**Kick-off memo: solar power bank**

Walkers and campers who are away from a socket for a weekend run their phones flat. We want a solar power bank that rides on a pack, refills from a wall charger before the trip and tops up from the sun on the way.

**What it must do**
- Store at least 30 Wh, about two charges of a 12 Wh phone after losses.
- Give at least 3.5 W from its solar cells in full sun (1,000 W/m²). The user must be able to aim a solar face at the sun on rough ground, and it must stay as set. In the pack the cells must be covered.
- Offer one USB-C and two USB-A sockets, each with room for a plug body of 13 x 7 mm. USB-C must carry at least 15 W in and out.
- Show the state of charge, and whether the sun is charging it.
- Hang from a pack strap and come off with one hand. The hanging point must bear 50 N along the unit's length.

**Limits**
- Packed size at most 185 x 110 x 24 mm, without whatever clips it to the pack. Mass at most 450 g, all included.
- Splash-proof to IPX4 with its sockets covered. It must survive a 1 m drop.
- Used in air of 0 to 40 °C. The cell may only be charged between 0 and 45 °C.
- The housing round the cell must be of a UL 94 V-0 plastic or a metal.

**Business**
- 50,000 a year. Factory cost at most 20 euros.
- We have our own tool room, moulding hall, press shop and assembly lines with electrical test. Regular suppliers cover die casting, extrusions, turned parts, springs, rubber, die-cut foam and tape, textiles, circuit boards, cells and solar laminates.

# The design

**What the brief comes down to**

At 1,000 W/m² and a cell efficiency of about 22%, 3.5 W needs 3.5 / (0.1 x 0.22) = 159 cm² of solar cells. They must be covered in the pack and stay aimed in use. The other cases are a 50 N pull at one end, a 1 m drop, splashes, and a battery that lies close under a hot panel.

**Decisions**

1. **Two panels that shut face to face.** A single panel on a 185 x 110 mm face, with a 5 mm frame and 86% of its area filled with cells, gives 17.5 x 10 x 0.86 x 0.022 = 3.3 W. That is too little, and it lies bare in the pack. I put one panel in the base and one in a hinged lid. Each has ten cells, 92.7 cm² in all, so the pair gives 185 x 0.022 = 4.1 W. Shut, the glassy faces are 0.6 mm apart.

2. **One flat pouch cell, with the board beside it.** Floor, top frame, lid and the gap between them take 9.2 mm of the 24 mm allowed. A round 18650 cell of 18.4 mm would make 27.6 mm. A board above a pouch cell, with 7 mm sockets, would make about 29 mm. A 9.6 x 60 x 121 mm pouch of 10 Ah (37 Wh) fits beside a 21 mm wide board. A second such cell would add 175 g and break the mass limit. The stack is 2 floor + 1 foam + 9.6 cell + 1 foam + 0.2 air + 3.2 top frame + 0.2 gap + 3.8 lid = 21 mm. The cell can grow by a tenth into the foam and air.

3. **A lid that stays where it is put.** The lid weighs about 70 g with its centre 77 mm from the hinge: 0.070 x 9.81 x 77 = 53 N mm. A folding leg needs firm ground and gives few angles. A bought torque hinge would hold, but costs more and leaves no way through for wires. I use four stock EPDM O-rings, squeezed by about a quarter between two fixed pins and the lid's knuckle. I estimate 230 N mm new and 80 aged and wet, still to be tested. The pins are hollow with a 2.2 mm bore, so the lid's two 0.7 mm leads run through one of them and twist instead of folding.

4. **A knuckle that needs no slides.** The lid is a shell and a bezel. Each carries half of the middle knuckle, split on the hinge axis, so both leave the mould straight and the O-rings are simply laid in. Two screws close the halves. This serves the cost limit.

5. **Shut by magnets.** A latch needs moving parts and an opening. Two 20 x 3 x 2 mm magnets sit behind closed skins, 2.4 mm apart, and should let go at 4 to 5 N on the lid's edge (estimate).

6. **A case that can be reopened.** Welding top frame to tub would save the seal and screws, but a unit that fails its electrical test would be scrap. Seven screws close the top on a silicone lip ring. The tub's inner wall presses the 1.7 mm high ring by 0.4 mm, or 24%. The left edge has 113 mm without a screw, because sockets and board fill it, so a moulded clip holds it down there. A pin pushed into its window, under the socket cover, frees it.

7. **Sockets and controls in one wall.** Sockets, lamps and button lie in the left wall, and one slide in the tub's mould forms them. The three sockets share a 51 x 9.6 mm well with one TPU flap. The right side is rounded and ribbed for the hand.

8. **A hanging point inside the outline.** A loop fills a notched corner, so nothing sticks out when the carabiner is off. Its two lugs are trapped under the top frame and pinned by 10 mm screws. Suppose the front lug takes all 50 N, with the carabiner 8.6 mm from its screw: 430 N mm on a section of about 11.3 mm³ gives 38 MPa, against a yield near 50 for PC-ABS. The notch costs each panel a corner.

9. **Materials.** Tub, top frame, lid shell and bezel are light-stabilised PC-ABS V-0, which answers the flame rule if the grade holds V-0 at the thinnest wall, and takes knocks. The loop is outside the battery's enclosure and can be plain PC-ABS. The hinge pins are PA6-GF30, which is stiffer, for their hollow 5 mm journals; their strength in a drop and with the lid forced back is still to be worked out.

10. **Three guards against a hot cell.** The battery's own thermistor serves USB charging. A film thermistor on its upper face, under the panel, serves the solar charger. The window is set at 2 to 44 °C. A third thermistor sits on the board beside the USB controller. By it and the battery's own, the firmware lowers USB power to hold the board below 85 °C and the cell, when it gives power, below 55 °C. Both limits are first settings, to be confirmed by test.

**Making it at 50,000 a year**

- Tub, top frame, lid shell, bezel, loop, pins and light guide: injection moulded. The tub's outer walls have 1° of draft, those of lid and loop 0.6°. The top frame needs one small slide, for the clip's barb.
- Flap: injection moulded TPU. Rim seal and button: pressed silicone, parted away from the sealing faces.
- Foam pads and panel tapes: die-cut. One tape shape serves both panels.
- Board: four layers, parts on one face, lead lands on the other.
- Bought: panels, battery with protection board, film thermistor, magnets, O-rings, carabiner, leads, sealants, ten 1.7 x 6 screws and two 1.7 x 10.

**Putting it together**

1. Fit button, light guide and flap to the tub. Slide the board's sockets into the wall and drive three screws.
2. Stick foam and thermistor on the cell and lay it in. Place the loop, with the carabiner already on it.
3. Bond bezel to shell round magnet, O-rings and leads. Solder the leads to the lid panel, put sealant behind its pads, tape it in and drive two screws.
4. Fit magnet and panel to the top frame. Set the lid between its knuckles, string one pin on the leads, and slide both pins in. Press the rim seal into its groove.
5. With the top beside the tub, solder the leads, battery plus last. Seal the lid leads' entry.
6. Press the top home until the clip catches, drive seven screws and test.

**Check against the brief**

| Target | Verdict |
|---|---|
| 30 Wh | Met: 37 Wh |
| 3.5 W solar | To be tested: 4.1 W by sum, with cells at 25 °C. They lose about 0.3% per degree, so much above 70 °C they would need more area. The panels are rated 2 W each, as 2.25 W would need 24% cells |
| Aimed and stays | To be tested: 80 N mm aged against 53 |
| Covered in the pack | Met: panels face each other |
| Sockets, 13 x 7 mm plugs | Met at drawn sizes: one USB-C and two USB-A, at 16.5 and 18 mm pitch. Above the USB-C plug the well leaves only 0.15 mm; if the summed tolerances take more, it must be made higher |
| 15 W on USB-C | To be tested: designed for 20 W; the controller's stock setting ends at 18 |
| Charge display | To be tested: four lamps for charge, one for sun; firmware still to be written |
| Hangs, off with one hand, 50 N | To be tested: the gate opens 9.4 mm for a 6.3 mm bar; weakest lug 38 MPa by sum |
| 185 x 110 x 24 mm | Met: 164 x 99.7 x 21, over ribs and button |
| 450 g | To be weighed: about 390 g, of which 240 g is battery, panels, magnets and carabiner |
| IPX4, 1 m drop | To be tested |
| Air of 0 to 40 °C | Missed in still summer sun, where solar charging pauses; the rest to be tested: heat limits charging and output, as below |
| Cell charged at 0 to 45 °C | To be tested in a chamber; the USB window depends on the firmware |
| V-0 housing | To be tested: tub and top frame are PC-ABS V-0, but the grade must hold V-0 at 0.9 mm, the top frame's thickness over parts of the seal groove |
| 20 euros | Not costed; served by stock O-rings, the split knuckle and one shared tape |

**Trade-offs and open points**

- With a swollen cell or parts at the ends of their tolerances, the seal's squeeze may fall below 10% in places. A tolerance sum must settle whether the ring gets higher or the top frame another clip.
- On a table the lid's tip lands before its stop. Forced back in the hand, the neck may begin to yield at about 11 N on the tip (estimate). That is too little: before release the neck must be thickened, or the stop set farther from the hinge axis.
- In still summer sun the cell will pass 44 °C and solar charging will pause. Question to the buyer: may it pause there, or should the panels stand clear of the battery, at more size and cost?
- Unthrottled, at a steady 20 W in 40 °C air, the board may reach 95 °C or more, and the controller's own thermal limit is too little beside a pouch cell. Hence the throttle by the temperature of board and cell, whose firmware is still to be written. If the board's rise goes with the power, its limit of 85 °C leaves at most 20 x 45 / 55 = 16 W, and less in the sun. Before release, a test in 40 °C air and full sun must show that neither cell nor housing gets dangerously hot, and whether 15 W remains. If it doesn't, the board needs a heat spreader, which isn't in the model yet.
- With a linear charger, a full solar charge takes over 13 hours: 10 Ah / (4.1 W / 5.5 V).
- The cell is taped and soldered in, so the user cannot change it.

design.py (build123d, millimetres) builds the pieces and their assembly, and ends with product, the parts list, where each made piece names the folder of its shop programs. Its other words: bodies: what moves as one, the first standing still; joins: how the copies of a body hold; joints: a tree, each at 0 in the pose drawn; after: joints that move first; holds_by: the pair that keeps a setting, or hand, or load; lifted: off the floor for this move; stops: copies that meet at the end of a range; cables: drawn only; order: each copy with the way it comes from, and how far; show: about six seconds of the product at work; slack: loose by nature, but captive; in_place: wound, tied or threaded where it sits; limbs: a latch, tab or flap that bends as part of its piece; yearly: how many are made in a year; spec: the ratings, loads, sizes and flows of such a product. Part 1 of 2:

FILE: design.py
"""Folding solar power bank. The hinge runs along x at y = 0; the lid's pieces are modelled shut."""
import math

from build123d import *


# Housing
LEFT, RIGHT, FRONT, REAR = -50, 47.5, -159, 5.2
NOTCH_X, NOTCH_Y, NOTCH_ANGLE = -35.5, -122.5, 30
FACET_X, FACET_ANGLE = -10, 5.5
SPLIT, RIM, DECK, TOP = 10, 16.4, 17, 21  # heights of the ribbed side's seam, tub's lip, deck and shut lid
LAND, FLANGE = 13.8, 8.6  # undersides of the deck and of its flange
SHOULDER_X, SHOULDER_R = 45, 7
WALL, LIP, PLAY = 2, 1.2, 0.1
DRAFT, SHUT_OFF, VESTIGE = 1, 4, 0.5  # degrees, degrees, and room for what is left of a gate
RIBS, RIB_Y, RIB_PITCH, RIB_W, RIB_H, RIB_STEP = 18, -149, 8, 5, 1, 2.5
BAND_X, BAND_W, BAND_DEEP = 39.5, 6.6, 1  # sunk band round the hinge's end
TAB_X, TAB_Y, TAB_W, TAB_D, TAB_H, TAB_R = 3, -155, 23, 5, 1.2, 0.4
MAGNET, MAGNET_Y, MAGNET_SKIN = (20, 3, 2), TAB_Y + 0.1, 1
DRAINS, DRAIN_D = [(-41, -1), (-27.5, 0), (0, -2), (27.5, 0), (25, -154.5)], 2
SPRUE, SPRUE_D, SPRUE_DIMPLE = (0, FRONT / 2), 4.5, 10  # its stub is cut off in a dimple

# Hinge and lid
AXIS_Z, BARREL_R, KNUCKLE_X, KNUCKLE_GAP, KNUCKLE_BLEND = 15, 5, 24.6, 0.3, 1.2
OPEN, FLAT = 112.5, 180
TRAVEL, NECK_ROOM = 189.3, 7.5  # the lid's rear edge butts on the tub's rear wall, which is cut down for the neck
LID_FACE, LID_REAR, LID_FLOOR, SKIRT, LID_LIP = 17.2, -6, 19.2, 10.3, 1.1
NECK_X, NECK_SLOPE, NECK_R = 23.3, 9, 0.5
JOG, JOG_L = 0.3, 7.5  # step in the skirt's seam, and how far from the lid's ends
BULKHEAD_X, BARREL_WALL, BEZEL_GATE = 18, 1.7, (-46.3, -70)
PIN_D, PIN_BORE, PIN_SHANK, PIN_HEAD, PIN_HEAD_L, PIN_LEG = 5, 2.2, 8.2, 5.6, 5, 12.8
PIN_NOSE, PIN_NOSE_ANGLE, LEAD_IN = 1.5, 20, 0.8  # the nose's tip is smaller than the bore of the seated rings
SOCKET_WALL, SOCKET_PLAY, CRUSH_RIB, CRUSH_PITCH, CRUSH = 1.8, 0.2, 1, 2.6, 0.05
# Two O-rings JIS S5 of 80 Shore A on each pin, squeezed 24%: 230 N mm new and dry, 80 aged and wet, against the lid's 53
RING_BORE, RING_CORD, RING_SEAT, RING_X, RING_ROOM = 4.5, 1.5, 7.2, 20.9, 3.8

# Solar panels
PANEL_LEFT, PANEL_RIGHT, PANEL_FRONT, PANEL_REAR = -43.4, 35.9, -150.8, -10.6
PANEL_NOTCH_X, PANEL_NOTCH_Y, PANEL_R, PANEL_T, PANEL_GAP = -30.4, -120, 1.5, 1.2, 0.35
PANEL_FLOOR, TAPE_T = 15.2, 0.5
CELL_Y, CELL_PITCH, CELL_W, CELL_GAP = -17.3, 24.8, 38.8, 0.6
END_CELL_W, END_CELL_PITCH = 61.5, 16
PAD_X, PAD_Y, PAD_PITCH, LEAD_D = -15.5, -14.6, 5, 0.7  # solder pads on the panels' backs

# Screws: pan head, thread-forming, 1.7
SCREW_D, SCREW_L, LONG_SCREW_L, HEAD_D, HEAD_H = 1.7, 6, 10, 3.2, 1.4
PILOT, CLEAR, COUNTERBORE, BOSS_D = 1.3, 2, 3.5, 4
RIM_SEAT, SIDE_SEAT, KNUCKLE_SEAT, UNDER_HEAD = 15.4, SPLIT, 12, 1.2
CORNER_SCREW, LOOP_SCREWS = (-45.5, -8.5), [(-32.7, -151.5), (-46.5, -121.5)]
SIDE_SCREWS = [(43.4, -81 + y) for y in (-73, -25, 25, 73)]
KNUCKLE_SCREWS = [(-13, 0), (13, 0)]

# Corner loop and carabiner
LOOP_FRONT, LOOP_BAR, LOOP_R = -153.5, 6.3, 4.5
LOOP_BOTTOM = 5  # lets the carabiner lie on the floor
LUG_W, LUG_Z = 4.4, 9.8
ROD, TANG, FORK, FORK_L = 4.8, 1.8, 2, 6.5
HOOK_AT, HOOK_TURN, HOOK_SWING = (-39.4, -139), 6, 70
RIVET, GATE_ANGLE, GATE_HEEL, GATE_L, GATE_SWING = (-38, 18.5), 11.5, 3.5, 28, 44  # the gate opens 9.4

# The tub's inner wall, by its middle line; its top is a tongue that presses the rim seal in the deck's groove
BAY_LEFT, BAY_RIGHT, BAY_FRONT, BAY_REAR = -22.9, 39.5, -151.3, -9.3
PORT_X, PORT_FRONT, PORT_REAR, STEP_X = -48.1, -116.3, -14.5, -40.5
SEAL = [(PORT_X, PORT_REAR), (PORT_X, PORT_FRONT), (BAY_LEFT, PORT_FRONT), (BAY_LEFT, BAY_FRONT), (BAY_RIGHT, BAY_FRONT),
        (BAY_RIGHT, BAY_REAR), (STEP_X, BAY_REAR), (STEP_X, PORT_REAR)]
INNER_WALL, TONGUE_Z, SEAL_R = 1.2, 13, 1.5
GROOVE_W, GROOVE_OUTSIDE, GROOVE_MOUTH, GROOVE_Z = 1.8, 3.8, 12.5, 14.3
SEAL_H, SEAL_BACK, SEAL_LIP, SEAL_LEAN = 1.7, 0.6, 0.55, 25
ENTRY_X, ENTRY_W, ENTRY_Z = -36, 2.2, 10.4  # notch for the lid's leads

# A clip holds the deck's left edge down between its screws, and catches in a window of the port well
CLIP_X, CLIP_Y, CLIP_Z, CLIP_TIP = PORT_X + GROOVE_OUTSIDE / 2, -75.2, 4.2, 2.6
CLIP_W, CLIP_T, CLIP_BARB, CLIP_LAND = 2.4, 1.4, 0.7, 0.4
CLIP_WINDOW, CLIP_NOTCH = (2.8, 2.2), (3.1, 2.2)  # in the tub, and in the board's edge

# Battery and board
FOAM, END_FOAM, FOAM_R, FOAM_PITCH, END_FOAM_PITCH = (20, 100, 1), (10, 6, 2), 1, 30, 47
BATTERY, BATTERY_HEAD, THERMISTOR = (60, 121, 9.6), (34, 4, 7.6), (4, 25, 0.5)
BATTERY_X, BATTERY_Y = (BAY_LEFT + BAY_RIGHT) / 2, BAY_FRONT + INNER_WALL / 2 + PLAY + END_FOAM[2]
BATTERY_Z = WALL + FOAM[2]  # 2.2 between floor and deck is air or soft foam, and takes a tenth of swelling
BATTERY_END, BATTERY_TOP = BATTERY_Y + BATTERY[1], BATTERY_Z + BATTERY[2]
STOP_Y, STOP_W, STOP_Z, GUSSET, GUSSET_W = BATTERY_END + END_FOAM[2] + PLAY, 13, 11, 6, 1.4
BOARD_X, BOARD_Y, BOARD_Z, BOARD_L, BOARD_W, BOARD_T = -25, -114, 10.5, 97, 21, 1.2
BOARD_FACE = BOARD_Z - BOARD_T  # the parts hang from this face; the leads are soldered to lands on the open one
BOARD_HOLES, BOARD_HOLE = [(20, 3), (55, 17), (93.8, 17.5)], 2  # along the board, and across it from its inner edge
USB_A_AT, USB_C_AT, LAMP_AT, BUTTON_AT, SWITCH_ACROSS = (11, 29), 45.5, 71.5, 85.5, 18.1
LAMPS, LAMP_PITCH, BOARD_NOTCH = 5, 3.2, (10, 0.9)
LEAD_PADS = {"BAT+": (83, 3.2), "BAT-": (88.8, 3.2), "LID+": (91.5, 7.2), "LID-": (91.5, 9.6), "BASE+": (91.5, 12), "BASE-": (91.5, 14.4),
             "NTC": (72, 16.4), "T+": (77, 16.4), "T-": (77, 18.8)}

# Ports, button and lamps in the left wall
USB_A, USB_A_Z = (14.9, 7.4), BOARD_FACE - 3.55  # USB Type-A receptacle, 14.5 x 7 over its flared mouth
USB_C, USB_C_Z = (9.4, 3.7), BOARD_FACE - 1.65  # USB Type-C receptacle, shell 8.94 x 3.26
WELL_Y, WELL_Z, WELL, WELL_X = -86.2, 6.5, (51, 9.6), -47.6
SKIN_X, RECESS_X, WALL_X = -49.9, -48.7, -46.4
STRAP, STUD_Y, STUD_D, STUD_TAIL = (8.5, 6), -55.5, 2.6, (1.5, 6)
NICK, GRIP, GRIP_LIFT = 6.5, 2.5, 0.8
BUTTON_Z, BUTTON_TIP = BOARD_FACE - 1.65, BOARD_X - SWITCH_ACROSS - 2.2  # on the axis of the switch, Alps SKRTL, and 0.15 before its knob
BUTTON_D, BUTTON_HEAD, BUTTON_STEM, BUTTON_PROUD = 6.6, 7.4, 3.2, 1.3
LENS, LENS_Z, PIPE_D = (16.2, 4.2), BOARD_FACE - 0.8, 1.8

UP = (Align.CENTER, Align.CENTER, Align.MIN)
FAR = 200


def tan(angle):
    return math.tan(math.radians(angle))


def notched(left, right, front, rear, notch_x, notch_y):
    """The plan of housing and panels: one corner notched, the front faceted beside it."""
    return [(left, rear), (left, notch_y), (notch_x, notch_y - (notch_x - left) * tan(NOTCH_ANGLE)),
            (notch_x, front + (FACET_X - notch_x) * tan(FACET_ANGLE)), (FACET_X, front), (right, front), (right, rear)]


BODY = notched(LEFT, RIGHT + 2, FRONT, REAR, NOTCH_X, NOTCH_Y)
LID = notched(LEFT, RIGHT + 2, FRONT, LID_REAR, NOTCH_X, NOTCH_Y)
PANEL = notched(PANEL_LEFT, PANEL_RIGHT, PANEL_FRONT, PANEL_REAR, PANEL_NOTCH_X, PANEL_NOTCH_Y)


def rect(x0, x1, y0, y1):
    return [(x0, y0), (x1, y0), (x1, y1), (x0, y1)]


def around(x, y, w, d):
    return rect(x - w / 2, x + w / 2, y - d / 2, y + d / 2)


PAD_WINDOW = around(PAD_X, PAD_Y, 2 * PAD_PITCH, 4)


def slab(points, z0, z1, grow=0, r=0, angle=DRAFT):
    """An outline, grown and rounded, from z0 to z1; it narrows toward z1 by the angle."""
    with BuildPart() as part:
        with BuildSketch(Plane.XY.offset(z0)) as plan:
            Polygon(*points, align=None)
            if grow:
                offset(amount=grow, kind=Kind.INTERSECTION)
            if r:
                fillet(plan.vertices(), r)
        extrude(amount=z1 - z0, dir=(0, 0, 1))
        if angle:
            draft(part.faces().filter_by(lambda f: abs(f.normal_at().Z) < 0.5), Plane((0, 0, z0), z_dir=(0, 0, z1 - z0)), angle)
    return part.part


def layer(z0, z1):
    return slab(rect(-FAR, FAR, -FAR, FAR), z0, z1, angle=0)


def side(r, x):
    """The product's section: 2 r thick about the seam, ending in a half round at x."""
    with BuildPart() as part:
        with BuildSketch(Plane.XZ):
            SlotCenterPoint((x - r - FAR / 2, SPLIT), (x - r, SPLIT), 2 * r)
        extrude(amount=FAR, both=True)
    return part.part


def post(places, d, z0, z1, angle=DRAFT):
    """Round bosses or cores of diameter d at z0, narrowing toward z1."""
    with BuildPart() as part:
        with BuildSketch(Plane.XZ):
            Polygon((0, z0), (d / 2, z0), (d / 2 - abs(z1 - z0) * tan(angle), z1), (0, z1), align=None)
        revolve(axis=Axis.Z)
    return [part.part.moved(Pos(x, y)) for x, y in places]


def pilots(places, z0, z1):
    """Cored holes for the screws, pointed like them."""
    z = z1 + math.copysign(0.8, z0 - z1)
    return post(places, PILOT, z0, z, 0) + post(places, PILOT, z, z1, 25)


def journal(d, x0, x1):
    """Rounds on the hinge's axis, between x0 and x1 on both sides."""
    with BuildPart() as part:
        with Locations(*[(s * (x0 + x1) / 2, 0, AXIS_Z) for s in (-1, 1)]):
            Cylinder(d / 2, x1 - x0, rotation=(0, 90, 0))
    return part.part


def arch(r, x0, x1, z0):
    """A barrel on the hinge's axis, with drafted flanks down to z0."""
    foot = r + (AXIS_Z - z0) * tan(DRAFT)
    with BuildPart() as part:
        with BuildSketch(Plane.YZ.offset(x0)):
            with BuildLine():
                ThreePointArc((r, AXIS_Z), (0, AXIS_Z + r), (-r, AXIS_Z))
                Polyline((-r, AXIS_Z), (-foot, z0), (foot, z0), (r, AXIS_Z))
            make_face()
        extrude(amount=x1 - x0, dir=(1, 0, 0))
    return part.part


def inward(y, z, w, h, r, x0, x1):
    """A rounded rectangle on the left wall, from x0 to x1."""
    with BuildPart() as part:
        with BuildSketch(Plane.YZ.offset(x0)):
            with Locations((y, z)):
                Circle(r) if w == h == 2 * r else RectangleRounded(w, h, r)
        extrude(amount=x1 - x0)
    return part.part


def disc(y, z, d, x0, x1):
    return inward(y, z, d, d, d / 2, x0, x1)


def grip_ribs(r, z0, z1):
    """The ribs on the round side; the first has a half step before it."""
    with BuildPart() as ribs:
        with Locations(*[(0, RIB_Y + i * RIB_PITCH) for i in range(RIBS)]):
            add(slab(rect(RIGHT - r, RIGHT + 2, -RIB_W / 2, RIB_W / 2), z0, z1, angle=2))
        add(side(r - 0.3, RIGHT + RIB_H), mode=Mode.INTERSECT)
        add(slab(rect(RIGHT - r, RIGHT + 2, RIB_Y - RIB_W / 2 - RIB_STEP, RIB_Y), z0, z1, angle=2) & side(r - 0.4, RIGHT + RIB_H / 2))
    return ribs.part


def band(z):
    """The sunk band, from the seam to z; the seam of tub and deck crosses it."""
    return slab(rect(BAND_X, RIGHT + 5, -BAND_W / 2, BAND_W / 2), SPLIT, z, r=2, angle=-2) - side(SPLIT - BAND_DEEP, RIGHT - BAND_DEEP)


def lugs(grow=0, left=LEFT + 0.3):
    """Plans of the loop's two lugs, from inside its bars to beyond the screws."""
    (xa, ya), (xb, yb) = LOOP_SCREWS
    h = LUG_W / 2 + grow
    return [rect(NOTCH_X - 2, xa + h, ya - h, ya + h), rect(left, xb + h, NOTCH_Y - 5.5, yb + h)]


def along_seal(w, z0, z1, angle=0):
    """A wall or groove on the seal's line, w wide at z0; it narrows toward z1 by the angle."""
    return slab(SEAL, z0, z1, w / 2, SEAL_R, angle) - slab(SEAL, z0, z1, -w / 2, SEAL_R, -angle)


def rib(x0, y0, x1, y1, top):
    """A rib on the tub's floor, along x or y, by its middle line."""
    return slab(around((x0 + x1) / 2, (y0 + y1) / 2, abs(x1 - x0) or INNER_WALL, abs(y1 - y0) or INNER_WALL), top, WALL - 0.5, angle=-0.6)


def gusset(x):
    """Backs a stop of the battery."""
    web = slab(rect(x - GUSSET_W / 2, x + GUSSET_W / 2, STOP_Y + 0.5, STOP_Y + GUSSET), STOP_Z, WALL - 0.5, angle=-0.6)
    return web.chamfer(GUSSET - 2, None, [web.edges().group_by(Axis.Z)[-1].sort_by(Axis.Y)[-1]])


def tub_steps():
    """What steps the tub's rim down: at the hinge, along the left wall, under the deck's groove and at the lugs."""
    room = GROOVE_OUTSIDE / 2 + PLAY
    return [slab(rect(LEFT - 3, RIGHT + 3, -BARREL_R, REAR + 4), SPLIT, TOP, angle=-SHUT_OFF),
            slab(rect(-KNUCKLE_X - KNUCKLE_GAP, KNUCKLE_X + KNUCKLE_GAP, -2, REAR + 3), NECK_ROOM, SPLIT + 1, angle=-SHUT_OFF),
            slab(rect(LEFT - 3, LOOP_SCREWS[1][0] + LUG_W / 2 + PLAY, NOTCH_Y - 6, 0), LAND, TOP, angle=-SHUT_OFF),
            slab(rect(LEFT - 3, WALL_X + 1, PORT_FRONT - room, PORT_REAR + room), GROOVE_MOUTH, TOP, angle=-SHUT_OFF),
            *[slab(plan, LUG_Z, TOP, angle=-2.5) for plan in lugs(PLAY, LEFT - 2)]]


def tub_openings():
    """Port well, sockets' mouths, the clip's window and the seats of flap, button and light guide."""
    out, end = LEFT - 1, WALL_X + 0.5
    return [inward(WELL_Y, WELL_Z, *WELL, 2, out, WELL_X),
            inward(WELL_Y + (STRAP[0] - NICK) / 2, WELL_Z, WELL[0] + STRAP[0] + NICK, STRAP[1], 2, out, RECESS_X),
            disc(STUD_Y, WELL_Z, STUD_D, out, end),
            *[inward(BOARD_Y + at, USB_A_Z, *USB_A, 0.3, out, end) for at in USB_A_AT],
            inward(BOARD_Y + USB_C_AT, USB_C_Z, *USB_C, 1.5, out, end),
            inward(CLIP_Y, CLIP_Z + PLAY - CLIP_WINDOW[1] / 2, *CLIP_WINDOW, 0.2, out, end),
            disc(BOARD_Y + BUTTON_AT, BUTTON_Z, BUTTON_D, out, end),
            disc(BOARD_Y + BUTTON_AT, BUTTON_Z, BUTTON_HEAD + 0.4, out, RECESS_X),
            inward(BOARD_Y + LAMP_AT, LENS_Z, LENS[0] + 2 * VESTIGE, LENS[1] + 2 * PLAY, 1.6, out, RECESS_X),
            *[disc(BOARD_Y + at, LENS_Z, PIPE_D + 2 * PLAY, out, end) for at in lamp_places()]]


def lamp_places():
    return [LAMP_AT + (i - (LAMPS - 1) / 2) * LAMP_PITCH for i in range(LAMPS)]


def on_board(along, across):
    return BOARD_X - across, BOARD_Y + along


def lead_entry():
    return slab(around(ENTRY_X, BAY_REAR, ENTRY_W, 2 * INNER_WALL), ENTRY_Z, TOP, angle=-SHUT_OFF)


def pin_socket(s):
    """The room for a hinge pin's leg, less the crush ribs that grip it before and behind."""
    x = s * (KNUCKLE_X + KNUCKLE_GAP + PIN_HEAD_L / 2)
    leg = around(x, 0, PIN_HEAD_L, PIN_HEAD)
    with BuildPart() as socket:
        add(slab(leg, WALL, SPLIT, SOCKET_PLAY, angle=-0.6))
        for along in (-CRUSH_PITCH / 2, CRUSH_PITCH / 2):
            crest = PIN_HEAD / 2 - (PIN_HEAD_L / 2 + along) * tan(0.6) - CRUSH
            with BuildSketch(Plane.YZ.offset(x + s * along)):
                Polygon((crest, WALL), (crest + 1, WALL), (crest + 1, SPLIT), (crest + LEAD_IN, SPLIT), (crest, SPLIT - 1.5 * LEAD_IN), align=None)
                mirror(about=Plane.YZ)
            extrude(amount=CRUSH_RIB / 2, both=True, mode=Mode.SUBTRACT)
        add(slab(leg, SPLIT - LEAD_IN, SPLIT, SOCKET_PLAY, angle=-35))
    return socket.part

def make_tub():
    board_screws = [on_board(*hole) for hole in BOARD_HOLES]
    with BuildPart() as tub:
        add(slab(BODY, RIM, 0))
        add((side(SPLIT, RIGHT) & layer(0, SPLIT)) + side(SHOULDER_R, SHOULDER_X), mode=Mode.INTERSECT)
        add(grip_ribs(SPLIT, SPLIT, -1))
        add(band(-1), mode=Mode.SUBTRACT)
        add(slab(BODY, DECK, 0, -WALL) & side(SPLIT - WALL, RIGHT - WALL), mode=Mode.SUBTRACT)
        # Rebates for the deck and its flange
        add(slab(BODY, DECK, LAND, -LIP), mode=Mode.SUBTRACT)
        add(slab(rect(40, RIGHT - LIP + PLAY, FRONT + LIP, -BARREL_R), DECK, FLANGE, angle=0.6), mode=Mode.SUBTRACT)
        # The left wall is thicker at the ports
        add(slab(rect(LEFT + 1, WALL_X, LOOP_SCREWS[1][1], PORT_REAR), GROOVE_MOUTH, WALL - 0.5, angle=-0.6))
        # Sockets for the legs of the hinge pins, tied to the rear wall and the inner wall
        for s in (-1, 1):
            x0, x1 = KNUCKLE_X + KNUCKLE_GAP - SOCKET_WALL, KNUCKLE_X + KNUCKLE_GAP + PIN_HEAD_L + SOCKET_WALL
            add(slab(rect(s * x0, s * x1, -PIN_HEAD / 2 - SOCKET_WALL, REAR - 1), SPLIT, WALL - 0.5, angle=-0.6))
            add(rib(s * (x1 - 1), BAY_REAR, s * (x1 - 1), -PIN_HEAD / 2 - 1, SPLIT))
            add(pin_socket(s), mode=Mode.SUBTRACT)
        add(tub_steps(), mode=Mode.SUBTRACT)
        add(along_seal(INNER_WALL, TONGUE_Z, WALL - 0.5, -0.6) - lead_entry())
        # A wall between battery and board, which also carries the deck, and stops behind the battery's shoulders
        add(rib(BAY_LEFT, PORT_FRONT - 2 * SEAL_R, BAY_LEFT, STOP_Y + INNER_WALL, LAND) - along_seal(GROOVE_OUTSIDE + 0.6, GROOVE_MOUTH - 0.3, TOP, -SHUT_OFF))
        for x, s in ((BAY_LEFT, 1), (BAY_RIGHT, -1)):
            add(rib(x, STOP_Y + INNER_WALL / 2, x + s * STOP_W, STOP_Y + INNER_WALL / 2, STOP_Z))
            add([gusset(x + s * d) for d in (STOP_W / 2, STOP_W - 2)])
        # Screw bosses
        add(slab(rect(LEFT + 1, CORNER_SCREW[0], CORNER_SCREW[1] - 1.6, CORNER_SCREW[1] + 1.6), LAND, WALL - 0.5, angle=-0.6))
        for places, top, tip in (([CORNER_SCREW], LAND, RIM_SEAT - SCREW_L), (LOOP_SCREWS, LUG_Z, RIM_SEAT - LONG_SCREW_L),
                                 (SIDE_SCREWS, FLANGE, SIDE_SEAT - SCREW_L), (board_screws, BOARD_FACE, BOARD_Z - SCREW_L)):
            add([boss & side(SPLIT - 1, RIGHT - 1) for boss in post(places, BOSS_D, top, 0, -0.6)])
            add(pilots(places, top, tip - 0.55), mode=Mode.SUBTRACT)
        add(post(DRAINS, DRAIN_D, 0, WALL, 0) + post([SPRUE], SPRUE_DIMPLE, 0, VESTIGE, 60) + tub_openings(), mode=Mode.SUBTRACT)
        add(post([SPRUE], SPRUE_D, VESTIGE, 0, 2))
    return tub.part


def deck_underside():
    """The room under the deck, between its flange and its knuckles."""
    return [slab(rect(-FAR, SHOULDER_X - 3.4, -FAR, -BARREL_R + PLAY), LAND, 0, angle=-10),
            slab(rect(-FAR, FAR, -BARREL_R - 0.5, FAR), SPLIT, 0, angle=-10)]

def deck_hollows():
    """The knuckles' hollows, which cover the pins' heads, the magnet's pocket and the seal's groove."""
    tunnel = arch(PIN_HEAD / 2 + PLAY, LEFT + 1, RIGHT, SPLIT - 1) & side(7.9, SHOULDER_X + 0.4)
    return [tunnel & slab(rect(LEFT + WALL, RIGHT, -REAR, REAR), SPLIT - 1, TOP),
            slab(around(TAB_X, MAGNET_Y, *MAGNET[:2]), DECK - TAB_H - MAGNET_SKIN, LAND - 1, PLAY, angle=0),
            along_seal(GROOVE_W, GROOVE_MOUTH, GROOVE_Z)]


def deck_screw_holes():
    rim = [CORNER_SCREW, *LOOP_SCREWS]
    return (post(rim, COUNTERBORE, RIM_SEAT, TOP, -3) + post(rim, CLEAR, LAND, RIM_SEAT, 0)
            + post(SIDE_SCREWS, COUNTERBORE, SIDE_SEAT, TOP, -DRAFT) + post(SIDE_SCREWS, CLEAR, FLANGE, SIDE_SEAT, 0))


def knuckle_blend():
    """The blend at the knuckles' foot, along the plate and down the shoulder."""
    shoulder = side(SHOULDER_R, SHOULDER_X)
    with BuildPart() as blend:
        add(slab(rect(LEFT, RIGHT, -10, 0), SPLIT, DECK, angle=0) & shoulder)
        add(arch(BARREL_R, LEFT, RIGHT, SPLIT) & side(SPLIT, RIGHT))
        foot = blend.edges().filter_by_position(Axis.Y, -BARREL_R - 0.2, 1 - BARREL_R).filter_by(lambda e: e.center().Z > SPLIT + 0.1)
        fillet([e for e in foot if e.center().X > LEFT + 1 and shoulder.is_inside(e @ 0.5, 0.01)], KNUCKLE_BLEND)
        add(slab(rect(LEFT + 1.7, FAR, -8, 1 - BARREL_R), LAND, TOP, angle=SHUT_OFF) + slab(rect(0, FAR, -8, 1 - BARREL_R), SPLIT, LAND + 1, angle=0), mode=Mode.INTERSECT)
    return blend.part


def rim_clip():
    """Hangs from the groove's inner wall, between two sockets."""
    with BuildPart() as clip:
        with BuildSketch(Plane.XZ.offset(-CLIP_Y)):
            with Locations((CLIP_X, 0)):
                Polygon((-PLAY, LAND), (-PLAY, GROOVE_MOUTH), (0, GROOVE_MOUTH - PLAY), (0, CLIP_Z), (-CLIP_BARB, CLIP_Z), (-CLIP_BARB, CLIP_Z - CLIP_LAND),
                        (0, CLIP_TIP), (CLIP_T, CLIP_TIP), (CLIP_T, LAND), align=None)
        extrude(amount=CLIP_W / 2, both=True)
        add(slab(around(CLIP_X, CLIP_Y, 2 * CLIP_T, CLIP_W), LAND, CLIP_TIP, angle=0.6), mode=Mode.INTERSECT)
    return clip.part


def make_deck():
    inner, rear, flange_x = KNUCKLE_X + KNUCKLE_GAP, -BARREL_R - 0.5, RIGHT - LIP - PLAY
    (_, lug_y), (lug_x, _) = LOOP_SCREWS
    with BuildPart() as deck:
        # Plate, shoulder and flange; over the left wall and the lugs it reaches the tub's outside
        add(slab(rect(LEFT - 1, lug_x + LUG_W / 2, NOTCH_Y - 6, 0), LAND, DECK))
        add(slab(around(NOTCH_X, lug_y, 6, LUG_W + 2 * PLAY), LAND, DECK))
        add(slab(BODY, LAND, DECK), mode=Mode.INTERSECT)
        add(slab(BODY, FLANGE, DECK, -LIP - PLAY, angle=0.6))
        add(slab(rect(-FAR, FAR, -FAR, -BARREL_R + 1), FLANGE, DECK, angle=0), mode=Mode.INTERSECT)
        add(side(SHOULDER_R, SHOULDER_X) + slab(rect(0, flange_x, -FAR, rear), FLANGE, SPLIT, angle=0), mode=Mode.INTERSECT)
        # Outer knuckles
        barrel = arch(BARREL_R, LEFT - 1, RIGHT + 1, SPLIT) & slab(rect(LEFT, RIGHT + 2, -10, 10), SPLIT, TOP) & side(SPLIT, RIGHT)
        end = barrel.faces().sort_by(Axis.X)[0].edges().filter_by(lambda e: e.center().Z > SPLIT + 1)
        add([barrel.fillet(1.5, end), knuckle_blend()])
        add([band(TOP), slab(rect(-inner, inner, rear, 10), LAND, TOP, angle=-0.6), slab(rect(-inner, inner, rear, 10), LAND, 0, angle=0.6)], mode=Mode.SUBTRACT)
        add(deck_underside(), mode=Mode.SUBTRACT)
        # Walls of the seal's groove; on the right the outer one joins the flange
        add(slab(SEAL, LAND, GROOVE_MOUTH, GROOVE_OUTSIDE / 2, 0.5) - slab(SEAL, LAND, GROOVE_MOUTH, -GROOVE_OUTSIDE / 2, SEAL_R, -DRAFT))
        add(slab(rect(BAY_RIGHT, SHOULDER_X - WALL, SIDE_SCREWS[0][1], SIDE_SCREWS[-1][1]), LAND, GROOVE_MOUTH))
        add(deck_hollows(), mode=Mode.SUBTRACT)
        add(rim_clip())
        # Housings of the side screws
        room = side(SHOULDER_R - 0.8, SHOULDER_X - 0.8)
        add([boss & room for boss in post(SIDE_SCREWS, COUNTERBORE + 2.2, FLANGE, DECK, -DRAFT)])
        add(deck_screw_holes(), mode=Mode.SUBTRACT)
        # Recesses for the panel and the lid's tab, and a slot for the panel's leads
        add(slab(PANEL, PANEL_FLOOR, TOP, PANEL_GAP, PANEL_R, -DRAFT), mode=Mode.SUBTRACT)
        recess = slab(around(TAB_X, TAB_Y - 1, TAB_W + 1, TAB_D + 2.4), DECK - TAB_H, TOP, angle=-SHUT_OFF)
        add(recess.fillet(TAB_R, recess.edges()), mode=Mode.SUBTRACT)
        add(slab(PAD_WINDOW, LAND, TOP, r=PANEL_R, angle=-DRAFT), mode=Mode.SUBTRACT)
    return deck.part


def knuckle_room():
    """What lies above the split of the middle knuckle, behind the lid's face."""
    return slab(rect(-KNUCKLE_X - 2, KNUCKLE_X + 2, -BARREL_R, BARREL_R + 2), AXIS_Z, TOP + 5, angle=-SHUT_OFF)


def knuckle_bores():
    """Bearings of the pins and seats of the friction rings."""
    return [journal(PIN_D + 2 * PLAY, BULKHEAD_X - 1, KNUCKLE_X + 0.5), journal(RING_SEAT, RING_X - RING_ROOM / 2, RING_X + RING_ROOM / 2)]


def lid_inside():
    """The room that the shut lid leaves for the deck."""
    return [side(LID_FACE - SPLIT, SHOULDER_X + 2 * PLAY), layer(0, SKIRT)]


def lid_seat(play):
    """The bezel's outside, or with play its seat in the shell."""
    seam = RIGHT - LID_LIP - PLAY + play
    with BuildPart() as seat:
        add(slab(LID, SPLIT, TOP, -LID_LIP - PLAY + play, angle=0.6))
        add(slab(rect(-NECK_X, NECK_X, -10, -BARREL_R + 1), LID_FACE, TOP, play, angle=0.6) - knuckle_room())
        add(side(LID_FLOOR - SPLIT, seam + JOG / 2), mode=Mode.INTERSECT)
        add(slab(rect(seam - JOG / 2, FAR, FRONT + JOG_L + play, LID_REAR - JOG_L - play), SPLIT, TOP, angle=-DRAFT), mode=Mode.SUBTRACT)
    return seat.part


def pad_pocket():
    return slab(around(PAD_X, PAD_Y + 2, 2 * PAD_PITCH + 1, 9), LID_FLOOR - 1, LID_FLOOR + 0.75, r=PANEL_R)


def shell_hollows():
    """The hollow of the knuckle's upper half, and the pockets behind the panel's pads and the bezel's gate."""
    r = BARREL_R - BARREL_WALL
    with BuildPart() as hollow:
        with BuildSketch(Plane.YZ):
            with BuildLine():
                ThreePointArc((r, AXIS_Z), (r * 0.6, AXIS_Z + r * 0.8), (0, AXIS_Z + r))
                Polyline((0, AXIS_Z + r), (-BARREL_R, LID_FLOOR), (-8, LID_FLOOR), (-8, AXIS_Z - 1), (r, AXIS_Z - 1), (r, AXIS_Z))
            make_face()
        extrude(amount=KNUCKLE_X, both=True)
        add(slab(rect(-BULKHEAD_X, BULKHEAD_X, -10, 10), AXIS_Z - 1, TOP), mode=Mode.INTERSECT)
    return [hollow.part, pad_pocket(), *post([BEZEL_GATE], 4.5, LID_FLOOR - 1, LID_FLOOR + VESTIGE, SHUT_OFF), *knuckle_bores()]


def make_lid_shell():
    slope = math.radians(NECK_SLOPE)
    crown = (BARREL_R * math.sin(slope), AXIS_Z + BARREL_R * math.cos(slope))
    neck_top = (crown[0] - (TOP - crown[1]) / tan(NECK_SLOPE), TOP)
    half = [(KNUCKLE_X + 3, -10), (KNUCKLE_X + 3, LID_REAR - PLAY), (KNUCKLE_X, LID_REAR - PLAY), (KNUCKLE_X, 10)]  # the neck's plan, rounded at its root
    with BuildPart() as shell:
        add(slab(LID, SKIRT, TOP, angle=0.6))
        add(side(TOP - SPLIT, RIGHT), mode=Mode.INTERSECT)
        add(grip_ribs(TOP - SPLIT, SKIRT, TOP + 1))
        add(lid_inside(), mode=Mode.SUBTRACT)
        # Neck and upper half of the middle knuckle
        with BuildPart() as neck:
            with BuildSketch(Plane.YZ):
                with BuildLine():
                    RadiusArc((BARREL_R, AXIS_Z), crown, -BARREL_R)
                    Polyline(crown, neck_top, (-8, TOP), (-8, LID_FACE), (-BARREL_R - (LID_FACE - AXIS_Z) * tan(SHUT_OFF), LID_FACE), (-BARREL_R, AXIS_Z), (BARREL_R, AXIS_Z))
                make_face()
            extrude(amount=KNUCKLE_X + 2, both=True)
            add(slab(half + [(-x, y) for x, y in reversed(half)], AXIS_Z, TOP, r=NECK_R, angle=0.6), mode=Mode.INTERSECT)
        add([lid_seat(PLAY), *shell_hollows()], mode=Mode.SUBTRACT)
        add(post(KNUCKLE_SCREWS, BOSS_D - 0.4, KNUCKLE_SEAT + UNDER_HEAD, LID_FLOOR, -DRAFT))
        add(pilots(KNUCKLE_SCREWS, KNUCKLE_SEAT + UNDER_HEAD, KNUCKLE_SEAT + SCREW_L + 0.55), mode=Mode.SUBTRACT)
    return shell.part


def bezel_hollows():
    """The hollow of the knuckle's lower half, the leads' groove and the magnet's pocket."""
    r = BARREL_R - BARREL_WALL
    with BuildPart() as hollow:
        add(journal(2 * r, 0, KNUCKLE_X))
        add(slab(rect(-BULKHEAD_X, BULKHEAD_X, -10, 10), AXIS_Z + 1, 0), mode=Mode.INTERSECT)
        add(post(KNUCKLE_SCREWS, COUNTERBORE + 2.2, KNUCKLE_SEAT + UNDER_HEAD, SPLIT, -DRAFT), mode=Mode.SUBTRACT)
    return [hollow.part, slab(rect(PAD_X - 1.5, PAD_X + 1.5, PANEL_REAR - 1, 0), LID_FACE + 0.95, TOP, angle=-SHUT_OFF),
            slab(around(TAB_X, MAGNET_Y, *MAGNET[:2]), LID_FLOOR - MAGNET[2], TOP, PLAY, angle=0), *knuckle_bores()]


def make_lid_bezel():
    r = BARREL_R - BARREL_WALL
    with BuildPart() as bezel:
        add(lid_seat(0))
        add(lid_inside(), mode=Mode.SUBTRACT)
        add(slab(PANEL, LID_FLOOR, AXIS_Z, PANEL_GAP, PANEL_R, -DRAFT), mode=Mode.SUBTRACT)
        # Tab at the free end
        tab = slab(around(TAB_X, TAB_Y, TAB_W, TAB_D), LID_FACE, LID_FACE - TAB_H, r=0.8, angle=SHUT_OFF)
        add(tab.fillet(TAB_R, tab.edges().group_by(Axis.Z)[0]))
        # Lower half of the middle knuckle, and the wall that carries it
        add(journal(2 * BARREL_R, 0, KNUCKLE_X + 1) & slab(rect(-KNUCKLE_X, KNUCKLE_X, -10, 10), AXIS_Z, 0, angle=0.6))
        with BuildPart() as wall:
            with BuildSketch(Plane.YZ):
                Polygon((-BARREL_R, AXIS_Z), (-r - 0.2, AXIS_Z), (-r - 0.3, LID_FLOOR - 0.6), (-BARREL_R - 0.5, LID_FLOOR),
                        (-BARREL_R - 0.5, LID_FACE), (-BARREL_R - (LID_FACE - AXIS_Z) * tan(SHUT_OFF), LID_FACE), align=None)
            extrude(amount=BULKHEAD_X, both=True)
            add(slab(rect(-BULKHEAD_X, BULKHEAD_X, -10, 10), AXIS_Z, TOP, -2 * PLAY), mode=Mode.INTERSECT)
        add(bezel_hollows(), mode=Mode.SUBTRACT)
        add(post(KNUCKLE_SCREWS, COUNTERBORE, KNUCKLE_SEAT, SPLIT - 1, -3) + post(KNUCKLE_SCREWS, CLEAR, KNUCKLE_SEAT, AXIS_Z, 0), mode=Mode.SUBTRACT)
    return bezel.part


def make_hinge_pin():
    """Hollow, along z."""
    with BuildPart() as pin:
        with BuildSketch() as plan:
            Circle(PIN_HEAD / 2)
            Rectangle(PIN_HEAD, PIN_LEG, align=(Align.CENTER, Align.MAX))
            chamfer(plan.vertices().group_by(Axis.Y)[0], LEAD_IN)
        extrude(amount=PIN_HEAD_L)
        draft(pin.faces().filter_by(lambda f: abs(f.normal_at().Z) < 0.5), Plane.XY, 0.6)
        add(post([(0, 0)], PIN_D, 0, PIN_NOSE - PIN_SHANK, 0) + post([(0, 0)], PIN_D, PIN_NOSE - PIN_SHANK, -PIN_SHANK, PIN_NOSE_ANGLE))
        add(post([(0, 0)], PIN_BORE, 0, PIN_HEAD_L, -DRAFT) + post([(0, 0)], PIN_BORE, 0, -PIN_SHANK, -0.6), mode=Mode.SUBTRACT)
        add(slab(rect(-PIN_BORE / 2, PIN_BORE / 2, 1.7 - PIN_LEG, -PIN_HEAD / 2), PIN_HEAD_L, WALL, r=0.8), mode=Mode.SUBTRACT)
    return pin.part


def loop_plan():
    x0, y0, x1 = LEFT, LOOP_FRONT, NOTCH_X - PLAY
    end = lambda x: (x, NOTCH_Y - (x - LEFT) * tan(NOTCH_ANGLE) - 2 * PLAY)
    return [end(x0), (x0, y0), (x1, y0), (x1, y0 + LOOP_BAR), (x0 + LOOP_BAR, y0 + LOOP_BAR), end(x0 + LOOP_BAR)]


def make_corner_loop():
    with BuildPart() as loop:
        with BuildSketch(Plane.XY.offset(DECK)) as plan:
            Polygon(*loop_plan(), align=None)
            fillet(plan.vertices().sort_by_distance((LEFT, LOOP_FRONT))[0], LOOP_R)
        extrude(amount=LOOP_BOTTOM - DECK, dir=(0, 0, 1))
        draft(loop.faces().filter_by(lambda f: abs(f.normal_at().Z) < 0.5), Plane((0, 0, DECK), z_dir=(0, 0, -1)), 0.6)
        fillet(loop.edges().group_by(Axis.Z)[0], 0.6)
        with BuildSketch(Plane.XY.offset(DECK)):  # sunk face on top
            add(plan.sketch_local)
            offset(amount=-0.9, kind=Kind.INTERSECTION)
        extrude(amount=-0.2, mode=Mode.SUBTRACT)
        add([slab(plan, LAND, LUG_Z, r=1.2) for plan in lugs()])
        add(post(LOOP_SCREWS, CLEAR, LUG_Z, LAND, 0), mode=Mode.SUBTRACT)
        # Cored out from below
        x, y, w = LEFT + LOOP_BAR / 2, LOOP_FRONT + LOOP_BAR / 2, LOOP_BAR - 2 * WALL
        for plan in (rect(x - w / 2, x + w / 2, y, y + 10.5), rect(x - w / 2, x + w / 2, y + 12, NOTCH_Y - 5), rect(x + w / 2 + 1.5, NOTCH_X - WALL, y - w / 2, y + w / 2)):
            add(slab(plan, LOOP_BOTTOM, DECK - 2.5, r=0.8), mode=Mode.SUBTRACT)
    return loop.part


def make_rim_seal():
    """35 Shore A. Its back, on z = 0, grips in the groove."""
    root = PLAY - GROOVE_W / 2
    with BuildPart() as seal:
        add(slab(SEAL, -SEAL_BACK, -SEAL_H, root + SEAL_LIP, SEAL_R, -SEAL_LEAN))
        add(slab(SEAL, -SEAL_BACK, -SEAL_H, root, SEAL_R, -SEAL_LEAN), mode=Mode.SUBTRACT)
        add(along_seal(GROOVE_W + PLAY, 0, -SEAL_BACK))
    return seal.part


def make_port_flap():
    """A plug for the well, with a raised grip for the nail, and a strap whose stud is pulled through the wall by its tail.."""
    tail_d, tail_l = STUD_TAIL
    shank, barb, neck = STUD_D / 2 + 0.15, STUD_D / 2 + 0.35, WALL_X + PLAY
    with BuildPart() as flap:
        add(inward(WELL_Y, WELL_Z, WELL[0] + 0.4, WELL[1] + 0.4, 2.2, SKIN_X, WELL_X - PLAY))
        add(inward(WELL_Y, WELL_Z, WELL[0] - 2, WELL[1] - 2, 1, RECESS_X, WELL_X), mode=Mode.SUBTRACT)
        add(inward(WELL_Y + (WELL[0] + STRAP[0]) / 2 - 2, WELL_Z, STRAP[0] + 3.6, STRAP[1] - 0.4, 1.8, SKIN_X, RECESS_X))
        add(inward(WELL_Y - WELL[0] / 2, WELL_Z, 2 * GRIP, STRAP[1] - 0.4, 1.8, SKIN_X - GRIP_LIFT, RECESS_X - GRIP_LIFT))
        with BuildSketch(Plane.XY.offset(WELL_Z)):
            with Locations((0, STUD_Y)):
                Polygon((RECESS_X, 0), (neck + tail_l, 0), (neck + tail_l, tail_d / 2), (neck + 2.5, tail_d / 2), (neck + 0.5, barb),
                        (neck + 0.2, barb), (neck, shank), (RECESS_X, shank), align=None)
        revolve(axis=Axis((0, STUD_Y, WELL_Z), (1, 0, 0)))
    return flap.part

def make_button():
    """A grommet of 70 Shore A with a membrane; the switch clicks after 0.6 of the stem's stroke, at about 3.5 N."""
    r, head, stem = BUTTON_D / 2 + 0.2, BUTTON_HEAD / 2, BUTTON_STEM / 2
    seat, face, tip = WALL_X - RECESS_X, WALL_X - SKIN_X, WALL_X - BUTTON_TIP
    with BuildPart() as button:
        with BuildSketch(Plane.XZ):
            Polygon((0, tip), (stem - 0.1, tip), (stem, face - 0.4), (r - 0.95, face - 0.4), (r - 0.9, -1), (head + 0.5, -1), (head + 0.5, 0), (r, 0),
                    (r, seat), (head, seat), (head - 0.3, face), (stem + 0.2, face), (stem, face + BUTTON_PROUD), (0, face + BUTTON_PROUD), align=None)
        revolve(axis=Axis.Z)
    return button.part


def make_light_guide():
    """A window with one pipe for each lamp."""
    with BuildPart() as guide:
        with BuildSketch():
            RectangleRounded(*LENS, 1.5)
        extrude(amount=RECESS_X - SKIN_X, taper=DRAFT)
        add(post([(at - LAMP_AT, 0) for at in lamp_places()], PIPE_D, 0, RECESS_X - WALL_X))
    return guide.part


def make_foam_pad(size=FOAM):
    with BuildPart() as pad:
        with BuildSketch():
            RectangleRounded(*size[:2], FOAM_R)
        extrude(amount=size[2])
    return pad.part


def make_end_pad():
    """Cushions the battery's ends, and keeps its corners off the walls.."""
    return make_foam_pad(END_FOAM)


def make_panel_tape():
    """Bonds and seals a panel, and takes up the housing's growth in the sun.."""
    with BuildPart() as tape:
        with BuildSketch() as plan:
            Polygon(*PANEL, align=None)
            Polygon(*PAD_WINDOW, align=None, mode=Mode.SUBTRACT)
            fillet(plan.vertices(), PANEL_R)
        extrude(amount=TAPE_T, dir=(0, 0, 1))
    return tape.part


def board_outline():
    """Along the board and across it; the edge is set back for the deck's clip and the button's flange."""
    a, b, w = BUTTON_AT - BOARD_NOTCH[0] / 2, BUTTON_AT + BOARD_NOTCH[0] / 2, BOARD_W - BOARD_NOTCH[1]
    c, d, v = CLIP_Y - BOARD_Y - CLIP_NOTCH[0] / 2, CLIP_Y - BOARD_Y + CLIP_NOTCH[0] / 2, BOARD_W - CLIP_NOTCH[1]
    clip = [(c, BOARD_W), (c, v + 0.5), (c + 0.5, v), (d - 0.5, v), (d, v + 0.5), (d, BOARD_W)]
    return [(0, 0), (0, BOARD_W), *clip, (a - 0.5, BOARD_W), (a + 0.5, w), (b - 0.5, w), (b + 0.5, BOARD_W), (BOARD_L, BOARD_W), (BOARD_L, 0)]


def make_board():
    with BuildPart() as board:
        with BuildSketch():
            Polygon(*[(u, -v) for u, v in reversed(board_outline())], align=None)
            with Locations(*[(u, -v) for u, v in BOARD_HOLES]):
                Circle(BOARD_HOLE / 2, mode=Mode.SUBTRACT)
        extrude(amount=BOARD_T, dir=(0, 0, 1))
    return board.part


# Bought parts
def make_cells(face):
    """Ten cells, just under the face at that height: four rows of two, and two strips beside the notch."""
    middle = (PANEL_LEFT + PANEL_RIGHT) / 2
    with BuildPart() as cells:
        with BuildSketch(Plane.XY.offset(face)):
            with Locations((middle, CELL_Y - 2 * CELL_PITCH)):
                with GridLocations(CELL_W, CELL_PITCH, 2, 4):
                    Rectangle(CELL_W - CELL_GAP, CELL_PITCH - CELL_GAP)
            with Locations((middle + CELL_W - END_CELL_W / 2, CELL_Y - 4 * CELL_PITCH - END_CELL_PITCH)):
                with GridLocations(0, END_CELL_PITCH, 1, 2):
                    Rectangle(END_CELL_W - CELL_GAP, END_CELL_PITCH - CELL_GAP)
        extrude(amount=math.copysign(0.2, -face))
    return cells.part

def make_panel(face):
    """The laminate, with its back on z = 0; the lid's faces down."""
    with BuildPart() as panel:
        add(slab(PANEL, 0, face, r=PANEL_R, angle=0))
        add(make_cells(face), mode=Mode.SUBTRACT)
    return panel.part


def make_battery():
    with BuildPart() as cell:
        Box(*BATTERY, align=(Align.CENTER, Align.MIN, Align.MIN))
        fillet(cell.edges().filter_by(Axis.Y), 2.5)
    return cell.part


def make_battery_head():
    """Protection board and thermistor under tape."""
    with BuildPart() as head:
        with Locations((0, BATTERY[1] + BATTERY_HEAD[1] / 2, BATTERY[2] / 2)):
            Box(*BATTERY_HEAD)
        fillet(head.edges().filter_by(Axis.X), 1)
    return head.part


def make_thermistor():
    """The solar charger's own sensor, on the battery's sunny face."""
    with BuildPart() as film:
        Box(*THERMISTOR, align=(Align.CENTER, Align.MAX, Align.MIN))
    return film.part


def make_screw(length):
    with BuildPart() as screw:
        with BuildSketch(Plane.XZ) as half:
            Polygon((0, -length), (0.15, -length), (SCREW_D / 2, 0.8 * SCREW_D - length), (SCREW_D / 2, 0), (HEAD_D / 2, 0), (HEAD_D / 2, HEAD_H), (0, HEAD_H), align=None)
            fillet(half.vertices().group_by(Axis.X)[-1].sort_by(Axis.Y)[-1], 0.6)
        revolve(axis=Axis.Z)
        with BuildSketch(Plane.XY.offset(HEAD_H)):
            Rectangle(1.8, 0.4)
            Rectangle(0.4, 1.8)
        extrude(amount=-0.7, mode=Mode.SUBTRACT)
    return screw.part


def make_friction_ring():
    with BuildPart() as ring:
        Torus((RING_BORE + RING_CORD) / 2, RING_CORD / 2)
    return ring.part


def make_magnet():
    with BuildPart() as magnet:
        Box(*MAGNET, align=UP)
    return magnet.part


def make_sealant():
    """Fills the notch round the lid's leads, and straddles the wall."""
    with BuildPart() as sealant:
        add(slab(around(ENTRY_X, BAY_REAR, ENTRY_W + 3, INNER_WALL + 3), ENTRY_Z - 1, GROOVE_MOUTH - PLAY, r=1, angle=0))
        add(along_seal(INNER_WALL, TONGUE_Z, WALL, -0.6), mode=Mode.SUBTRACT)
        add(lead_entry() & along_seal(INNER_WALL, TONGUE_Z, WALL, -0.6))
        with Locations(*[(ENTRY_X + s * 0.55, BAY_REAR, ENTRY_Z + 1) for s in (-1, 1)]):
            Cylinder(0.4, 10, rotation=(90, 0, 0), mode=Mode.SUBTRACT)
    return sealant.part


def make_potting():
    """Keeps water from the knuckle off the lid panel's pads, and holds the leads there.."""
    with BuildPart() as potting:
        add(pad_pocket() & layer(LID_FLOOR, TOP))
        add(slab(PAD_WINDOW, LID_FLOOR, LID_FLOOR - TAPE_T, r=PANEL_R, angle=0))
    return potting.part


GATE = Pos(*RIVET) * Rot(0, 0, GATE_ANGLE)  # in the carabiner's plane: at the rivet, x along the gate


def make_carabiner():
    """A D of round rod in the XY plane, its spine along x; both ends are pressed flat for the gate's forks."""
    on_gate = lambda x: (GATE * Pos(x, 0)).position
    nose = GATE_L - GATE_HEEL
    with BuildPart() as hook:
        with BuildLine() as rod:
            FilletPolyline(on_gate(-GATE_HEEL - 0.4), on_gate(-14), (-56, 0), (4, 0), on_gate(33), on_gate(nose + 0.2), radius=[12.5, 6.5, 6.5, 9.5])
        with BuildSketch(Plane(rod.wire() @ 0, z_dir=rod.wire() % 0)):
            Circle(ROD / 2)
        sweep(path=rod.wire())
        chamfer([face.outer_wire().edges()[0] for face in hook.faces().filter_by(GeomType.PLANE)], 1.2)
        with BuildSketch(Plane.XY.offset(-TANG / 2)):
            with Locations(GATE):
                with Locations((-1.7, 0), (nose - 1.5, 0)):
                    RectangleRounded(8.6, ROD + 0.6, 1.8)
                Circle(0.85, mode=Mode.SUBTRACT)
        extrude(amount=TANG)
    return hook.part


def make_gate():
    """Forked at both ends, with its rivet; the return spring lies inside."""
    with BuildPart() as gate:
        with Locations((GATE_L / 2 - GATE_HEEL, 0)):
            Cylinder(ROD / 2, GATE_L, rotation=(0, 90, 0))
        with Locations((-GATE_HEEL, 0), (GATE_L - GATE_HEEL, 0)):
            Box(2 * FORK_L + 1, 2 * ROD, FORK, mode=Mode.SUBTRACT)
        Cylinder(0.8, ROD)
        with Locations((0, 0, ROD / 2 - 0.1), (0, 0, 0.1 - ROD / 2)):
            Cylinder(1.2, 1.1)
        fillet(gate.edges().group_by(Axis.Z)[0] + gate.edges().group_by(Axis.Z)[-1], 0.4)
    return gate.part


# Places
OPENED = Pos(0, 0, AXIS_Z) * Rot(-OPEN, 0, 0) * Pos(0, 0, -AXIS_Z)
HOOK_WAY = Vector(0, 1, 0).rotate(Axis.Z, -HOOK_TURN)
HOOK = Plane((*HOOK_AT, ROD / 2), x_dir=HOOK_WAY, z_dir=HOOK_WAY.cross(Vector(0, 0, 1))).location
BOARD = Plane((BOARD_X, BOARD_Y, BOARD_Z), x_dir=(0, 1, 0), z_dir=(0, 0, -1)).location


def on_axis(x):
    return Plane((x, 0, AXIS_Z), x_dir=(0, math.copysign(1, x), 0), z_dir=(x, 0, 0)).location


def on_wall(x, along, z):
    return Plane((x, BOARD_Y + along, z), x_dir=(0, 1, 0), z_dir=(-1, 0, 0)).location


if __name__ == "__main__":
    screw, long_screw, magnet = make_screw(SCREW_L), make_screw(LONG_SCREW_L), make_magnet()
    pin, ring, foam, tape = make_hinge_pin(), make_friction_ring(), make_foam_pad(), make_panel_tape()
    battery, end_pad = Pos(BATTERY_X, BATTERY_Y, BATTERY_Z), make_end_pad()
    assembly = Compound(children=[
        Location() * make_tub(),  # Tub-1
        Location() * make_deck(),  # Deck-1
        Location() * make_corner_loop(),  # Corner loop-1
        Pos(0, 0, GROOVE_Z) * make_rim_seal(),  # Rim seal-1
        Location() * make_sealant(),  # Lead sealant-1
        Location() * make_port_flap(),  # Port flap-1
        on_wall(WALL_X, BUTTON_AT, BUTTON_Z) * make_button(),  # Button-1
        on_wall(RECESS_X, LAMP_AT, LENS_Z) * make_light_guide(),  # Light guide-1
        BOARD * make_board(),  # Board-1
        battery * make_battery(),  # Battery-1
        battery * make_battery_head(),  # Battery protection-1
        Pos(BATTERY_X, BATTERY_END, BATTERY_TOP) * make_thermistor(),  # Thermistor-1
        *[battery * Pos(s * FOAM_PITCH / 2, BATTERY[1] / 2, z) * foam for z in (-FOAM[2], BATTERY[2]) for s in (-1, 1)],  # Foam pad
        *[battery * Pos(s * END_FOAM_PITCH / 2, y, BATTERY[2] / 2) * Rot(90, 0, 0) * end_pad for y in (0, BATTERY[1] + END_FOAM[2]) for s in (-1, 1)],  # End pad
        Pos(0, 0, PANEL_FLOOR) * tape,  # Panel tape-1
        Pos(0, 0, PANEL_FLOOR + TAPE_T) * make_panel(PANEL_T),  # Base panel-1
        Pos(0, 0, PANEL_FLOOR + TAPE_T) * make_cells(PANEL_T),  # Base panel cells-1
        Pos(TAB_X, MAGNET_Y, DECK - TAB_H - MAGNET_SKIN - MAGNET[2]) * magnet,  # Magnet-1
        OPENED * Pos(TAB_X, MAGNET_Y, LID_FLOOR - MAGNET[2]) * magnet,  # Magnet-2
        OPENED * make_lid_shell(),  # Lid shell-1
        OPENED * make_lid_bezel(),  # Lid bezel-1
        OPENED * Pos(0, 0, LID_FLOOR - TAPE_T) * tape,  # Panel tape-2
        OPENED * make_potting(),  # Pad sealant-1
        OPENED * Pos(0, 0, LID_FLOOR - TAPE_T) * make_panel(-PANEL_T),  # Lid panel-1
        OPENED * Pos(0, 0, LID_FLOOR - TAPE_T) * make_cells(-PANEL_T),  # Lid panel cells-1
        *[on_axis(s * (KNUCKLE_X + KNUCKLE_GAP)) * pin for s in (-1, 1)],  # Hinge pin
        *[on_axis(s * RING_X + e * RING_ROOM / 4) * ring for s in (-1, 1) for e in (-1, 1)],  # Friction ring
        *[OPENED * Pos(*at, KNUCKLE_SEAT) * Rot(180, 0, 0) * screw for at in KNUCKLE_SCREWS],  # Screw
        *[Pos(*on_board(*at), BOARD_Z) * screw for at in BOARD_HOLES],  # Screw
        *[Pos(*at, SIDE_SEAT) * screw for at in SIDE_SCREWS],  # Screw
        Pos(*CORNER_SCREW, RIM_SEAT) * screw,  # Screw-10
        *[Pos(*at, RIM_SEAT) * long_screw for at in LOOP_SCREWS],  # Loop screw
        HOOK * make_carabiner(),  # Carabiner-1
        HOOK * GATE * make_gate(),  # Carabiner gate-1
    ])


def copies(name, first, last):
    return [f"{name}-{i}" for i in range(first, last + 1)]


def in_lid(x, y, z):
    return list((OPENED * Pos(x, y, z)).position)


def lid_way(x, y, z):
    return list(Vector(x, y, z).rotate(Axis.X, -OPEN))


def lead(pad, d, colour, through):
    """A lead that comes from behind and ends on its land on the board's open face."""
    x, y = on_board(*LEAD_PADS[pad])
    return {"d": d, "finish": f"{colour} rubber", "through": [*through, ["base", [x, y + 3, BOARD_Z + 1.3], [0, -1, -0.2]], ["base", [x, y, BOARD_Z + 0.2], [0, -1, -0.4]]]}


def battery_lead(pad, x, d, colour, loop):
    """From the protection board, round the left stop."""
    end = BATTERY_END + BATTERY_HEAD[1]
    return lead(pad, d, colour, [["base", [x, end, BATTERY_Z + BATTERY[2] / 2], [0, 1, 0]], ["base", [BAY_LEFT + STOP_W, end + loop, BOARD_Z], [-1, 0, 0.3]],
                                 ["base", [BAY_LEFT - 1, end + loop - 1, BOARD_Z + 1.6], [-1, -0.4, 0]]])
